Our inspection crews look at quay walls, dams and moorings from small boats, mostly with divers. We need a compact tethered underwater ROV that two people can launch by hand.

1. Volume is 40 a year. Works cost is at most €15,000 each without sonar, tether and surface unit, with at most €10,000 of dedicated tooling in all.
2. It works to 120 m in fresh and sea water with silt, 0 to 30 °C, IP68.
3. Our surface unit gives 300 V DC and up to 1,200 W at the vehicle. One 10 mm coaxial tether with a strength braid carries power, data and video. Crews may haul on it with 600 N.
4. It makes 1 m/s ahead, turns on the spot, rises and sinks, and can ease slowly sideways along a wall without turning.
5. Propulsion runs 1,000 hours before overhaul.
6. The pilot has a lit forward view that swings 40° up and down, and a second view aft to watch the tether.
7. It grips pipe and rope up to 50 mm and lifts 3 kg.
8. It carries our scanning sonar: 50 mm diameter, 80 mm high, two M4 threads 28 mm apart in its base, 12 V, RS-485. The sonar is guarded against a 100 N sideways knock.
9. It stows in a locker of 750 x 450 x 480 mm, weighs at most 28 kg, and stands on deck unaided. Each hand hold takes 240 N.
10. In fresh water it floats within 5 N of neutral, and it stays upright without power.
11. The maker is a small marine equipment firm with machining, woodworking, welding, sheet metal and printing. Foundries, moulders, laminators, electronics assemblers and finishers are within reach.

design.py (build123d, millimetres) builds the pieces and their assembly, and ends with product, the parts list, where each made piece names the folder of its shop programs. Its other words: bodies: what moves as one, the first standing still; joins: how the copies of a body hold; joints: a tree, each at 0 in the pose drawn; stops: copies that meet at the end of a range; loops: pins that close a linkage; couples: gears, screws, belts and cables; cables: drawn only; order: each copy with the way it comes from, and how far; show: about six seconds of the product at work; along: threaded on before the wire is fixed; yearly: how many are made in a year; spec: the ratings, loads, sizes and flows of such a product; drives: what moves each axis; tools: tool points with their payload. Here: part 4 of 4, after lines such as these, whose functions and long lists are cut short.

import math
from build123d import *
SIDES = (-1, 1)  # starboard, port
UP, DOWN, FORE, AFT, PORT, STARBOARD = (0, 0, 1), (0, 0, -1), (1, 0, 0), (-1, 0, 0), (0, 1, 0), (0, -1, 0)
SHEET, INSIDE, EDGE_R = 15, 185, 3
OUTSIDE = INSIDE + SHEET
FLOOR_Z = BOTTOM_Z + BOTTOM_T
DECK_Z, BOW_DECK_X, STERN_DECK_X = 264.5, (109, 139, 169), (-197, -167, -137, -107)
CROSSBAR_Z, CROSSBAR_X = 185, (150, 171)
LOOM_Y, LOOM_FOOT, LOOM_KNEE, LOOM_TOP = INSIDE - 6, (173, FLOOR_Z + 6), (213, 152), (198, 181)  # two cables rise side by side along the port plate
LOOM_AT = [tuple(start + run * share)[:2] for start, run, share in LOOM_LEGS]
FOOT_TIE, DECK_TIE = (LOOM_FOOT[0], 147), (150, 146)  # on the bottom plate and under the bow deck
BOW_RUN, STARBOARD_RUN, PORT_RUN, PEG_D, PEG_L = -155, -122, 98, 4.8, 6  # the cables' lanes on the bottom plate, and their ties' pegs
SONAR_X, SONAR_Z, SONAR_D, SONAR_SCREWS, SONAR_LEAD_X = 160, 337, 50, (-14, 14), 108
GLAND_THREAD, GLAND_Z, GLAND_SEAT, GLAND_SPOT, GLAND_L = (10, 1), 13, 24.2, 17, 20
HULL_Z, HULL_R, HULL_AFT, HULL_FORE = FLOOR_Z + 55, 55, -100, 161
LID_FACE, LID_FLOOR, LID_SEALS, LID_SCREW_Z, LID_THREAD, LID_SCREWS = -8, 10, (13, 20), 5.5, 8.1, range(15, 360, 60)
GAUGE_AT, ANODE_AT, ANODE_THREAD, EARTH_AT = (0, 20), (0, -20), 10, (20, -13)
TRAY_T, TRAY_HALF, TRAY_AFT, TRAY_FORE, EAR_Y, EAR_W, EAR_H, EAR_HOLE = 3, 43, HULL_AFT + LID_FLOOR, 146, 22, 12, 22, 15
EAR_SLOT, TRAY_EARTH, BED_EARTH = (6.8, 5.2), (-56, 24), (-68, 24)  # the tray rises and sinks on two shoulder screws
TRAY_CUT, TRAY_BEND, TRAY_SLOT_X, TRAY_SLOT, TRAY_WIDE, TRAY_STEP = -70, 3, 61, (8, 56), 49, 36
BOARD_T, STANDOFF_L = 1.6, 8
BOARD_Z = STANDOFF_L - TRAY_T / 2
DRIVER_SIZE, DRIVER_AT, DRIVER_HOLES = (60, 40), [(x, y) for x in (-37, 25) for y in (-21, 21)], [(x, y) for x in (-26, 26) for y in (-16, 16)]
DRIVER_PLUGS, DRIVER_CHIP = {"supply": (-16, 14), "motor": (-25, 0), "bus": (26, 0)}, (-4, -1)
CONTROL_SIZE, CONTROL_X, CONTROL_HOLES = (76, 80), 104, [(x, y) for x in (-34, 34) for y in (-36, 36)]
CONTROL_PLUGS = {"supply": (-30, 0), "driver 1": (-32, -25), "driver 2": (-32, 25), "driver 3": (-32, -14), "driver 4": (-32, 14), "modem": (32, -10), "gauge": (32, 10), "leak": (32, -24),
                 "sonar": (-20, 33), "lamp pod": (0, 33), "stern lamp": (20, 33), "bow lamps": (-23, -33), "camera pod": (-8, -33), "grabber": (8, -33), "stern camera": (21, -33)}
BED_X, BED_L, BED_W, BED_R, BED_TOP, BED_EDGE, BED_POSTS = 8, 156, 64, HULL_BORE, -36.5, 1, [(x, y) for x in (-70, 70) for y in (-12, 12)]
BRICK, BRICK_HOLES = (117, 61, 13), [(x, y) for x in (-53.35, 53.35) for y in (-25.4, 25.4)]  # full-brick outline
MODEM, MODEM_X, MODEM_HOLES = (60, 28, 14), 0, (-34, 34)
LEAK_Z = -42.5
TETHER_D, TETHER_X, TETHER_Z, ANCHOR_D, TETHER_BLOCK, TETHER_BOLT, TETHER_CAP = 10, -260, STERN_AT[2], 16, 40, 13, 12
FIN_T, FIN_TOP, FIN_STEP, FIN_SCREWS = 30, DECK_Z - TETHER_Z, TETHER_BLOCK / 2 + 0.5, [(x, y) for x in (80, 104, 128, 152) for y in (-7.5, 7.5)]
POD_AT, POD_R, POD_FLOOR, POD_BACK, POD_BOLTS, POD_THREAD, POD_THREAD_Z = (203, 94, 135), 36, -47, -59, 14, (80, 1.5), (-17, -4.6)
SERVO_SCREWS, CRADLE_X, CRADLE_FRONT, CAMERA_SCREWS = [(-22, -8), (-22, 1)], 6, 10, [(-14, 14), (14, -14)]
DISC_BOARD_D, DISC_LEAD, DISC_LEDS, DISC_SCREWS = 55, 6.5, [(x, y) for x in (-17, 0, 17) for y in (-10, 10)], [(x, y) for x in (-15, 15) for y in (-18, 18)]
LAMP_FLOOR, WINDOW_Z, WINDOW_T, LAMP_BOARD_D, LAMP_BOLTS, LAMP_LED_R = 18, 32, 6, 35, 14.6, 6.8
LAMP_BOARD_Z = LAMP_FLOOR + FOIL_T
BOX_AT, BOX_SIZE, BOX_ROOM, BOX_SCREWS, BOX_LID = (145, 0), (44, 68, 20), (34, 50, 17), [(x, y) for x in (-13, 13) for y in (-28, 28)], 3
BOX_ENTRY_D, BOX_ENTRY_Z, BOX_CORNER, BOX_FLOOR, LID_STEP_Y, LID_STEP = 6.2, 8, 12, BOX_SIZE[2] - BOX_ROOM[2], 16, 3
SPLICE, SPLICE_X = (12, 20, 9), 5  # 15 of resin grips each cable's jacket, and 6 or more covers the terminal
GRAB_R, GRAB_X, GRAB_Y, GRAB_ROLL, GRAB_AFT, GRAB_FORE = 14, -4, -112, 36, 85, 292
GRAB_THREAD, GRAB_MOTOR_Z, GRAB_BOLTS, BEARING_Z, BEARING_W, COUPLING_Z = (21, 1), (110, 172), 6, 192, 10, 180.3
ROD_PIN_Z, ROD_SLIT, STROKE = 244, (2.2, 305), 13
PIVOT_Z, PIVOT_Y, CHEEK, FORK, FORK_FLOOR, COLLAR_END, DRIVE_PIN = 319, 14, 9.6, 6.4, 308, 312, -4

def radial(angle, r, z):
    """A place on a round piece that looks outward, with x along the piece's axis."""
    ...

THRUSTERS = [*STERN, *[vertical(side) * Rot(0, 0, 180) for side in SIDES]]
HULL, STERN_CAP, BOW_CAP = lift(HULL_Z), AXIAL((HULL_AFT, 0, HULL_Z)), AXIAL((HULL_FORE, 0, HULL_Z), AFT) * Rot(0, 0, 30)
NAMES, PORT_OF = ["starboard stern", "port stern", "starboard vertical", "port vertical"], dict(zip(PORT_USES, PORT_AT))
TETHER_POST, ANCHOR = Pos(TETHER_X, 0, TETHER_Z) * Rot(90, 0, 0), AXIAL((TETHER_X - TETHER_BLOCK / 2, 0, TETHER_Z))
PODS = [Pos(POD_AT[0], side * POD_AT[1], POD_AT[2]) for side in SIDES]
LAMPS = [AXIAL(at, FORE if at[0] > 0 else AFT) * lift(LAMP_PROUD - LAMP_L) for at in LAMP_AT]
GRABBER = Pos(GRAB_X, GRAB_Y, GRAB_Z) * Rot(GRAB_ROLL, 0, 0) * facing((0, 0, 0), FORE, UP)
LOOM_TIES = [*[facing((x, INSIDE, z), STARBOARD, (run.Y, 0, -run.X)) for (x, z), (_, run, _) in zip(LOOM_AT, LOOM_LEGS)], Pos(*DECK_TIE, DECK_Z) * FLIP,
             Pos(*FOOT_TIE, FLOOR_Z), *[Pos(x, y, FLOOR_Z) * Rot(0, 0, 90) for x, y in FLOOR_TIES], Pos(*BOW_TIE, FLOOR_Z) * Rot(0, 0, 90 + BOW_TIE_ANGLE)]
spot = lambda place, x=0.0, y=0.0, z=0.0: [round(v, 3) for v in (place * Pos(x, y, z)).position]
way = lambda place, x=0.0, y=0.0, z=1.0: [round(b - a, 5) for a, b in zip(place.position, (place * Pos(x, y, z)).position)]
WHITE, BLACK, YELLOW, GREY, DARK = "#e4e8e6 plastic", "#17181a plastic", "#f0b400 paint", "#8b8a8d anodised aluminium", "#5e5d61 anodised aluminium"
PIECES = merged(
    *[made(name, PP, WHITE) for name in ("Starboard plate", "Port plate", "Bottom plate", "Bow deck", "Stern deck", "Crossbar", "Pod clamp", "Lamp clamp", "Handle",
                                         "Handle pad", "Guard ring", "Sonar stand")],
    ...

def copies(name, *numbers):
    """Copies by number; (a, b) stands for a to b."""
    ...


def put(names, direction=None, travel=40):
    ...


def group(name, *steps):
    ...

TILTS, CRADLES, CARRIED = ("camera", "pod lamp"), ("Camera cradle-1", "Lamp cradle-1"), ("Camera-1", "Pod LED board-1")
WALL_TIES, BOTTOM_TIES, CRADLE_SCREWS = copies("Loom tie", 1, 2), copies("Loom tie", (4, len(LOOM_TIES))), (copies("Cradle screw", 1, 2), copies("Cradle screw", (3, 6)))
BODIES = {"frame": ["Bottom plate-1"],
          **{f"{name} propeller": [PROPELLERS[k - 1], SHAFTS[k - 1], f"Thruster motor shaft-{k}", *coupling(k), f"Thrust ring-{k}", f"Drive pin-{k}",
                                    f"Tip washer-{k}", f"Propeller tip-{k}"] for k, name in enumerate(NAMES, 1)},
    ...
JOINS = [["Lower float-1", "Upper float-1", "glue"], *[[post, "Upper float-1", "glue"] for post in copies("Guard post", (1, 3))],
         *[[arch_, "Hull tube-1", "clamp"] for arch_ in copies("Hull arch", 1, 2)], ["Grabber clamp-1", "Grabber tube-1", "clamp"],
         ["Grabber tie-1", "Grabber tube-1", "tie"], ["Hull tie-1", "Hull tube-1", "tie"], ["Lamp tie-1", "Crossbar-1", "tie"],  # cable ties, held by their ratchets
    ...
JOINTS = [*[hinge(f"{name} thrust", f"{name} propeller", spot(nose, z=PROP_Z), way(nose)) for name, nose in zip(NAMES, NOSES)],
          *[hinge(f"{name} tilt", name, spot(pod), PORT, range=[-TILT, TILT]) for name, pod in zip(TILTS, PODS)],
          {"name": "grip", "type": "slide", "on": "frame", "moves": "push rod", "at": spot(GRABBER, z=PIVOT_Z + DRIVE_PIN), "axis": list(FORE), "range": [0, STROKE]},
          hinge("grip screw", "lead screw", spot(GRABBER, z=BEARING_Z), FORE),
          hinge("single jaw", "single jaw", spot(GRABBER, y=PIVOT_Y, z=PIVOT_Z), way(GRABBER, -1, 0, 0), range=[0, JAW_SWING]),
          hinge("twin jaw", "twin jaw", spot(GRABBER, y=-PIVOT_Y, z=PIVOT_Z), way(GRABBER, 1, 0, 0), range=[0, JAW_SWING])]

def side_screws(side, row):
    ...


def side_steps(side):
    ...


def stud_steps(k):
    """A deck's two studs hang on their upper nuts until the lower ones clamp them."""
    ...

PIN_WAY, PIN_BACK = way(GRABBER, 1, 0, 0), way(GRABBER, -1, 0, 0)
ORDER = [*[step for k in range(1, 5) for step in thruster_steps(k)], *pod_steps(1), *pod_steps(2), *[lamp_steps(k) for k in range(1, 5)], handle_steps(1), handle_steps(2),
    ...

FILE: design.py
         group("electronics", put("Stern cap-1"), put(copies("Hull seal", 1, 2), FORE, 20), put("Tether socket-1", AFT, 20),
               put([*copies("Hull socket", (1, 7)), *copies("Thruster socket", (1, 4)), "Depth sensor-1", "Vent plug-1"], AFT, 20), put("Anode-1", AFT, 25),
               put("Earth lug-1", FORE, 20), put("Earth screw-1", FORE, 25),
               put("Tray-1", FORE, 20), put(copies("Tray screw", 1, 2), FORE, 25), put(copies("Standoff", (1, 20)), DOWN, 12), put("Modem-1", DOWN, 10), put(copies("Modem screw", 1, 2), DOWN, 20),
               put("Earth lug-2", DOWN, 10), put("Earth screw-2", DOWN, 15), put("@heat bed", DOWN, 50), put(copies("Bed screw", (1, 4)), UP, 50),
               *[put(f"@driver {k}", UP, 30) for k in range(1, 5)], put("Control board-1", UP, 30),
               put(copies("Board screw", (1, 20)), UP, 30), put(copies("Heat bridge", 1, 2), UP, 30), put(copies("Bridge screw", (1, 4)), DOWN, 20)),
         group("bow cap", put("Bow cap-1"), put(copies("Hull seal", 3, 4), AFT, 20), put("Nose stud-1", FORE, 15), put("Nose-1", FORE, 20)),
         group("hull", put("Hull tube-1"), put("@electronics", AFT, 255), put("@bow cap", FORE, 30),
               *[put(f"Hull screw-{k}", way(cap_ * radial(a, 0, 0)), 15) for k, (cap_, a) in enumerate([(c, a) for c in (STERN_CAP, BOW_CAP) for a in LID_SCREWS], 1)]),
         *[group(f"stud {n}", put(f"Stud-{n}"), put(f"Deck nut-{n}", DOWN, 40)) for n in range(1, 5)],
         group("stern deck", put("Stern deck-1"), put("Tether post-1", DOWN, 20), put(copies("Post screw", (1, len(FIN_SCREWS))), UP), put(f"@{NAMES[0]} thruster", DOWN),
               put(copies("Hanger screw", 1, 2), UP), put(f"@{NAMES[1]} thruster", DOWN), put(copies("Hanger screw", 3, 4), UP), *stud_steps(1)),
         group("bow deck", put("Bow deck-1"), put("Sonar stand-1", UP, 10), put(["Sonar body-1", "Sonar boot-1"], UP, 10), put(copies("Sonar screw", 1, 2), DOWN, 85), *stud_steps(2),
               put("Loom tie-3", DOWN, 15)),
         group("crossbar", put("Crossbar-1"), *[put(f"@{name} pod", DOWN, 20) for name in TILTS], put(copies("Pod hanger screw", (1, 4)), UP), put("Junction box-1", UP, 10), put("Lamp terminal-1", UP, 15),
               {"put": ["Potting-1"], "in_place": "poured"}, put("Junction lid-1", UP, 10), put(copies("Box screw", (1, 4)), UP)),
         group("float", put("Lower float-1"), put("Upper float-1", UP, 10), put(copies("Guard post", (1, 3)), UP, 45)),
         side_steps(-1), side_steps(1),
         group("bottom", put("Bottom plate-1"), put(BOTTOM_TIES, UP, 15)),
         put("@bottom"), put("@hull", UP, 10), put(copies("Hull arch", 1, 2), UP, 120), put("@grabber", UP, 30), put("Grabber clamp-1", UP), put(copies("Arch screw", (1, 6)), UP, 30),
         {"put": ["Grabber tie-1", "Hull tie-1"], "in_place": "tied"}, put([*copies("Cable plug", (1, 7)), *copies("Thruster plug", (1, 4)), "Tether plug-1"], AFT, 20),
         put("@starboard side", STARBOARD, 200), side_screws(-1, "bottom"), put("@crossbar", UP, 300), put("@stern deck", PORT, 20), put("@bow deck", UP, 130), side_screws(-1, "decks"),
         put("@port side", PORT, 200), side_screws(1, "bottom"), side_screws(1, "decks"), put("@lamp 1", FORE, 100), side_screws(-1, "bow lamp"), put("@lamp 2", FORE, 100), side_screws(1, "bow lamp"),
         *[{"put": [f"Lamp plug-{k}"], "path": [[-15, 0, 0], [0, -75 * side, 0], [170, 0, 0]]} for k, side in enumerate(SIDES, 1)],
         {"put": ["Lamp tie-1"], "in_place": "tied"}, put("Tether anchor-1", STARBOARD, 30), put("Tether cap-1", STARBOARD, 20), put(copies("Tether screw", 1, 2), STARBOARD, 30),
         put("@float", UP, 145), put("@handle 1", UP, 10), put("@handle 2", UP, 10), put(copies("Stud washer", (1, 4)), UP, 50), put(copies("Cap nut", (1, 4)), UP, 50),
         put("Guard ring-1", UP, 15), put(copies("Guard washer", (1, 3)), UP, 10), put(copies("Guard screw", (1, 3)), UP, 25),
         put(WALL_TIES, STARBOARD, 8)]


def lead(d, *corners, finish="black rubber", ends_on="frame"):
    """A cable along straight runs between corners, bent round each at over three diameters."""
    spots, through = [Vector(*c) for c in corners], []
    runs = [(b - a).normalized() for a, b in zip(spots, spots[1:])]
    legs = [0, *[math.tan(math.radians(u.get_angle(v)) / 2) for u, v in zip(runs, runs[1:])], 0]
    for k, at in enumerate(spots):
        if 0 < k < len(runs):
            radius = min(4 * d, *[0.96 * (spots[j + 1] - spots[j]).length / (legs[j] + legs[j + 1]) for j in (k - 1, k)])
            middle = at + (runs[k] - runs[k - 1]).normalized() * radius * (math.hypot(1, legs[k]) - 1)
            through += [(at - runs[k - 1] * radius * legs[k], runs[k - 1]), (middle, (runs[k] + runs[k - 1]).normalized()), (at + runs[k] * radius * legs[k], runs[k])]
        else:
            through.append((at, runs[min(k, len(runs) - 1)]))
    return {"d": d, "finish": finish, "through": [[ends_on if k == len(through) - 1 else "frame", [round(v, 2) for v in p], [round(v, 4) for v in t]] for k, (p, t) in enumerate(through)]}


PLUG_L, SOCKET_L, GLAND_END = 35, 12, 17
PLUG_X, SOCKET_X, LOW, HIGH = HULL_AFT + LID_FACE - PLUG_L, HULL_AFT + LID_FACE + SOCKET_L, LOOM_FOOT[1], LOOM_FOOT[1] + 6
from_port = lambda use, loop: [(x, PORT_OF[use][0], HULL_Z + PORT_OF[use][1]) for x in (PLUG_X, loop)]
to_motor = lambda k, out: [spot(THRUSTERS[k], x, 0, GLAND_Z) for x in (out, GLAND_END)]
to_pod = lambda side: [(x, side * POD_AT[1], POD_AT[2]) for x in (92, POD_AT[0] + POD_FLOOR + 4)]
to_lamp = lambda k: [spot(LAMPS[k], z=z) for z in ((-44, LAMP_BOARD_Z if k > 2 else LAMP_FLOOR) if k > 1 else (-70, -PLUG_L))]
down_starboard = lambda x, z: [(x, STARBOARD_RUN, z), (20, STARBOARD_RUN, z), (75, BOW_RUN, z)]
up_the_loom = lambda y, z: [(LOOM_FOOT[0], y, z), *[(x, y, high) for x, high in (LOOM_AT[0], LOOM_KNEE, LOOM_TOP)]]
BOX_X, BOX_Z, SONAR_PLUG_Z, LOOM_HEAD = BOX_AT[0] + SPLICE_X, CROSSBAR_Z + SHEET + BOX_ENTRY_Z, SONAR_Z + 16, LOOM_TOP[1]
BY_BOW_TIE = [spot(LOOM_TIES[-1], y=y, z=LOW - FLOOR_Z) for y in (17, -22)]
WET_CABLES = [
    lead(TETHER_D, (PLUG_X, 0, HULL_Z), (-182, 0, HULL_Z), (-190, 0, TETHER_Z), (-340, 0, TETHER_Z), (-460, 0, 138), (-560, 0, 116), finish="#7be03a plastic"),  # slack between plug and anchor
    *[lead(6, *from_port(NAMES[k], -186), (-186, side * 70, 97), *to_motor(k, 80)) for k, side in enumerate(SIDES)],
    *[lead(6, *from_port(NAMES[k], -168), (-168, side * 100, 78), *to_motor(k, 95)) for k, side in enumerate(SIDES, 2)],
    *[lead(6, *from_port(use, -164), (-164, side * 66, 52), (-130, side * 105, 52), *to_lamp(k)) for use, side, k in (("stern camera", -1, 2), ("stern lamp", 1, 3))],
    lead(6, *from_port("grabber", -176), (-176, -105, LOW), (-30, GRAB_Y, LOW), spot(GRABBER, z=20), spot(GRABBER, z=GRAB_AFT)),
    lead(6, *from_port("camera pod", -188), *down_starboard(-188, LOW), *BY_BOW_TIE, (222, -128, 90), (150, -104, 64), (92, -POD_AT[1], 80), *to_pod(-1)),
    lead(6, *from_port("bow lamps", -202), *down_starboard(-202, HIGH), (190, BOW_RUN, HIGH), (182, -158, LOOM_HEAD), (96, -140, LOOM_HEAD), (96, 0, BOX_Z), (BOX_X - SPLICE[0] / 2, 0, BOX_Z)),
    *[lead(6, (BOX_X, side * SPLICE[1] / 2, BOX_Z), (BOX_X, side * 90, BOX_Z), *to_lamp(k)) for k, side in enumerate(SIDES)],
    lead(6, *from_port("lamp pod", -184), (-184, PORT_RUN, HIGH), (LOOM_FOOT[0], PORT_RUN, HIGH), *up_the_loom(LOOM_Y - 6, HIGH), (92, LOOM_Y - 6, LOOM_HEAD), *to_pod(1)),
    lead(5, *from_port("sonar", -202), (-202, PORT_RUN, LOW), (130, PORT_RUN, LOW), (205, 80, LOW), (LOOM_FOOT[0], 130, LOW), *up_the_loom(LOOM_Y, LOW), (112, LOOM_Y, LOOM_HEAD),
         (DECK_TIE[0], LOOM_Y - 4, DECK_Z - 6), (DECK_TIE[0], 60, DECK_Z - 6), (SONAR_LEAD_X, 0, DECK_Z - 20), (SONAR_LEAD_X, 0, SONAR_PLUG_Z), (SONAR_X - SONAR_D / 2 - 10, 0, SONAR_PLUG_Z))]

# Inside the hull z counts from its axis; a lead comes down into its board's plug.
dry = lambda d, *corners, finish="#d8d8d8 plastic": lead(d, *[(x, y, HULL_Z + z) for x, y, z in corners], finish=finish)
into = lambda at, high: [(*at, high), (*at, BOARD_Z + BOARD_T + 5)]
on_driver = lambda k, use: [a + b for a, b in zip(DRIVER_AT[k], DRIVER_PLUGS[use])]
on_control = lambda use: (CONTROL_X + CONTROL_PLUGS[use][0], CONTROL_PLUGS[use][1])
from_socket = lambda use, x=-80: [(SOCKET_X, *PORT_OF[use]), (x, *PORT_OF[use])]
BRICK_TOP, MODEM_Z, RED, BLUE, EARTH = BED_TOP + BRICK[2], -TRAY_T / 2 - MODEM[2] / 2, "#c0281e plastic", "#2050a0 plastic", "#9cc020 plastic"
RISERS = {"sonar": (-68, 36, 30), "lamp pod": (-80, 27, 32), "stern lamp": (-80, 9, 33), "bow lamps": (-86, -14, 38), "camera pod": (-68, -36, 30), "grabber": (-80, -27, 32),
          "stern camera": (-80, -9, 33)}  # where each lead reaches its lane beside the heat bridges' stems
CAP_LUG, TRAY_LUG, BED_LUG = (TRAY_AFT + 0.8, EARTH_AT[0] - 7, EARTH_AT[1]), (TRAY_EARTH[0] - 7, TRAY_EARTH[1], -TRAY_T / 2 - 0.8), (BED_X + BED_EARTH[0] - 7, BED_EARTH[1], BED_TOP + 0.8)
DRY_CABLES = [
    dry(3, (SOCKET_X, 0, 0), (-84, 0, 0), (-70, 0, MODEM_Z), (MODEM_X - MODEM[0] / 2, 0, MODEM_Z), finish=RED),
    dry(2.5, (MODEM_X - MODEM[0] / 2, 10, MODEM_Z), (-39, 10, MODEM_Z), (-39, 10, BRICK_TOP), finish=RED),
    dry(2.5, (MODEM_X + MODEM[0] / 2, -6, MODEM_Z), (TRAY_SLOT_X, -6, MODEM_Z), (TRAY_SLOT_X, -6, 40), *into(on_control("modem"), 40)),
    dry(2, (TRAY_SLOT_X - 2, 0, BRICK_TOP), (TRAY_SLOT_X - 2, 0, 28), *into(on_control("supply"), 28), finish=RED),
    *[dry(3, (TRAY_SLOT_X, y, BRICK_TOP), (TRAY_SLOT_X, y, 27), *into(on_driver(k, "supply"), 27), finish=RED) for k, y in enumerate((-11, 11, -20, 20))],
    *[dry(1.5, *into(on_control(f"driver {k + 1}"), 24)[::-1], *into(on_driver(k, "bus"), 24)) for k in range(4)],
    *[dry(3, *from_socket(name), *into(on_driver(k, "motor"), PORT_OF[name][1]), finish=BLUE) for k, name in enumerate(NAMES[:2])],
    *[dry(3, *from_socket(name, -84), (-62, side * 32, 28), *into(on_driver(k, "motor"), 32), finish=BLUE) for k, (name, side) in enumerate(zip(NAMES[2:], SIDES), 2)],
    *[dry(2.5, *from_socket(use, min(x - 14, -80) if x > -80 else x), (x, y, z), (45, y, z), *into(on_control(use), 32)) for use, (x, y, z) in RISERS.items()],
    dry(2, (SOCKET_X, *GAUGE_AT), (-74, *GAUGE_AT), (-58, 13, 37), *into(on_control("gauge"), 37)),
    dry(1.5, (BED_X + BED_L / 2 + 3, 0, LEAK_Z), (120, 0, LEAK_Z), *[(TRAY_FORE + 2.5, on_control("leak")[1], z) for z in (-10, 27)], *into(on_control("leak"), 27)),
    dry(1.5, (SOCKET_X, 2, -2.5), (-83, 2, -2.5), (-83, *CAP_LUG[1:]), CAP_LUG, finish=EARTH),
    dry(1.5, CAP_LUG, (-78, *CAP_LUG[1:]), (*TRAY_LUG[:2], -13), TRAY_LUG, finish=EARTH),
    dry(1.5, TRAY_LUG, (*TRAY_LUG[:2], -12), (-66, 33, -19), (*BED_LUG[:2], -26), BED_LUG, finish=EARTH)]
in_pod = lambda pod, *corners: [spot(pod, *corner) for corner in corners]
CORES, POD_LEAD_X = ((-1.2, RED), (0, BLACK), (1.2, WHITE)), POD_FLOOR + 4
CAP_LOOP = [(GLAND_END, 0), (10, 0), (10, 12.5), (-13, 12.5), (-13, 0), (-4, 0)]  # slack for joining the motor's leads with the cap 40 off
CORE_LEADS = [*[lead(1.5, *[spot(t, x, y, GLAND_Z + z) for x, y in CAP_LOOP], finish=BLUE) for t in THRUSTERS for z in (-1.6, 0, 1.6)],
              *[lead(1, spot(lamp, x, 0, SOCKET_L), spot(lamp, x, 0, LAMP_BOARD_Z), finish=colour) for lamp in LAMPS[:2] for x, colour in ((2.1, RED), (-2.1, BLACK))],
              *[lead(1, spot(GRABBER, y=y, z=GRAB_AFT), spot(GRABBER, y=y, z=GRAB_MOTOR_Z[0] - 7), finish=colour) for y, colour in CORES[::2]],
              *[lead(1, *in_pod(pod, (POD_LEAD_X, y, -0.6), (-19, y, -0.6)), finish=colour) for pod in PODS for y, colour in CORES],
              *[lead(1, *in_pod(pod, (POD_LEAD_X, y, 1), (-34, y, 1), (-26, y, 24), (-12, y, 24), (-7, y, 11), (0, y, DISC_LEAD), (x, y, DISC_LEAD)), finish=colour, ends_on=name)
                for pod, name, x, cores in zip(PODS, TILTS, (CRADLE_X + 1.5, CRADLE_FRONT), (CORES, CORES[::2])) for y, colour in cores]]

# Trim: 24.7 kg with its cables on 24.8 litres, so it just floats level in fresh water; the centre of buoyancy lies 55 above the centre of mass.
# Thrust: about 55 N a thruster at rated torque and 1600 rpm, which gives about 1.2 m/s ahead. A coupling slips at about 1.4 N m, and pulls 135 N onto the thrust bearings
#   on both sides of the cup's wall: balls on the dry side; carbon on silicon carbide on the wet side, at 2.4 MPa and 0.7 m/s with full thrust.
#   When it slips, the pull turns into a push of up to 145 N; the wave spring's 180 N keep the ball bearing shut. The driver then sees the motor run too fast for its duty, and stops it.
# Sea water: a zinc anode on the stern cap guards the hull and its stainless fittings. The thrusters' caps touch their cups through no thread.
#   All wetted metal of a rotor is 316. Water enters its chamber by the head's flush holes and leaves by the drains, which also empty it on deck.
# Grabber: it opens 80 in 3 s, and its tips close with about 50 N. A buffer at each end takes the rotor's 0.12 J.
# Heat: four springs of 15 N spread the heat bed and the tray, and so press the bed (converter) and the heat bridges' shoes (bridge chips) on the hull's bare bore, dry.
#   A lamp's LED pads run 28 K and its regulator 38 K above the housing. In air the lamp dims itself, and holds the housing near 55 C.
# Supply rails
#   300 V 4 A: surface unit > coaxial tether > tether socket > modem's filter > converter's fuse. The stop button of the surface unit opens this line and so cuts every drive.
#     The line floats, under the surface unit's insulation monitor. The tether's outer braid earths stern cap, tray and heat bed, each at its own screw, and the tube by its bare countersinks.
#   36 V 33 A: converter > one lead to each of the four driver boards (10 A fuse each) and one to the control board (3 A fuse). All at their peak take 30 A.
#   12 V 5 A: step-down on the control board > a fuse for each cable to lamps, cameras and sonar; > grabber bridge; > 5 V 1 A for the tilt servos.
#   12 V 0.5 A: a second step-down > modem; > 3.3 V for processor, IMU, compass and depth sensor. No wet cable hangs on it.
# Loads
#   Thruster motors, 4.7 A rated and 7 A peak: DRV8332 bridge of driver boards 1 to 4, commutated from the back EMF > three-keyed socket > thruster cable. No brakes.
#   Grabber motor, 1.2 A rated: DRV8871 bridge of the control board > grabber cable. A limit of 1.36 A ends each stroke, and 2 A start the next; its screw locks itself.
#   Tilt servos with their own potentiometers, 0.3 A each: pulse outputs of the control board > pod cables.
#   Bow lamps 1.7 A (split in the junction box) and stern lamp 0.83 A, 10 W and about 1,100 lm each, on their own current regulators; pod lamp 0.1 A: transistors of the control board > their cables.
#   Cameras: 12 V and video by their cables > control board > modem. Sonar: RS-485 by its cable, with a TVS array at the board's plug. Depth sensor: I2C lead. Leak probe: its own input. No fan.
#   The one-keyed sockets share one plan of pins, so a swapped plug meets no wrong voltage: ground, 12 V, 5 V, pulse, video, lamp return, and a pair for RS-485 or the grabber.
product = {
    "name": "Tethered inspection ROV", "yearly": 40, "pieces": PIECES, "bodies": BODIES, "joins": JOINS, "joints": JOINTS,
    "loops": [{"between": [name, "push rod"], "type": "slot", "at": spot(GRABBER, z=PIVOT_Z + DRIVE_PIN), "axis": PIN_WAY, "along": way(GRABBER, 0, s * PIVOT_Y, -DRIVE_PIN)}
              for name, s in (("single jaw", 1), ("twin jaw", -1))],
    "couples": [{"follows": "grip screw", "drive": "grip", "ratio": -360, "between": ["Lead screw-1", "Drive nut-1"]}],
    "stops": [{"joint": "grip", "at": end, "between": ["Drive nut-1", buffer_]} for end, buffer_ in zip((0, STROKE), copies("Buffer", 1, 2))],
    "drives": [*[{"joint": f"{name} thrust", "by": [f"Thruster motor-{k}", f"Thruster motor shaft-{k}"], "rated": 0.7, "peak": 1.0, "speed": 9600} for k, name in enumerate(NAMES, 1)],
               *[{"joint": f"{name} tilt", "by": [f"Tilt servo-{k}", f"Servo horn-{k}"], "rated": 0.1, "peak": 0.2, "speed": 60} for k, name in enumerate(TILTS, 1)],
               {"joint": "grip", "by": ["Grabber motor-1", "Grabber motor shaft-1"], "rated": 400, "peak": 470, "speed": 4.3}],
    "tools": [{"on": "Jaw-1", "at": spot(GRABBER, z=PIVOT_Z + 35), "payload_kg": 3}],
    "cables": WET_CABLES + DRY_CABLES + CORE_LEADS, "order": ORDER,
    "show": [{"light": True, "seconds": 0.3}, {"move": {f"{name} thrust": 1080 for name in NAMES}, "seconds": 2, "steady": True},
             {"move": {"camera tilt": 30, "pod lamp tilt": 30, "grip": STROKE}, "seconds": 2}, {"move": {"grip": 0, "camera tilt": -30, "pod lamp tilt": -30}, "seconds": 2}],
    "spec": {"grams": 23000,
             "size": [None, 2 * OUTSIDE, None], "volts": 300, "watts": 1200, "ip": 68,
             "work": [{"drive": "grip screw", "by": "motor", "out": "grip", "travel": STROKE, "newtons": 400, "rated": 300}],
             "loads": [*[{"on": name, "newtons": 240, "way": list(UP)} for name in copies("Handle", 1, 2)], {"on": "Tether post-1", "newtons": 600, "way": list(AFT), "at": spot(TETHER_POST)}]},
}
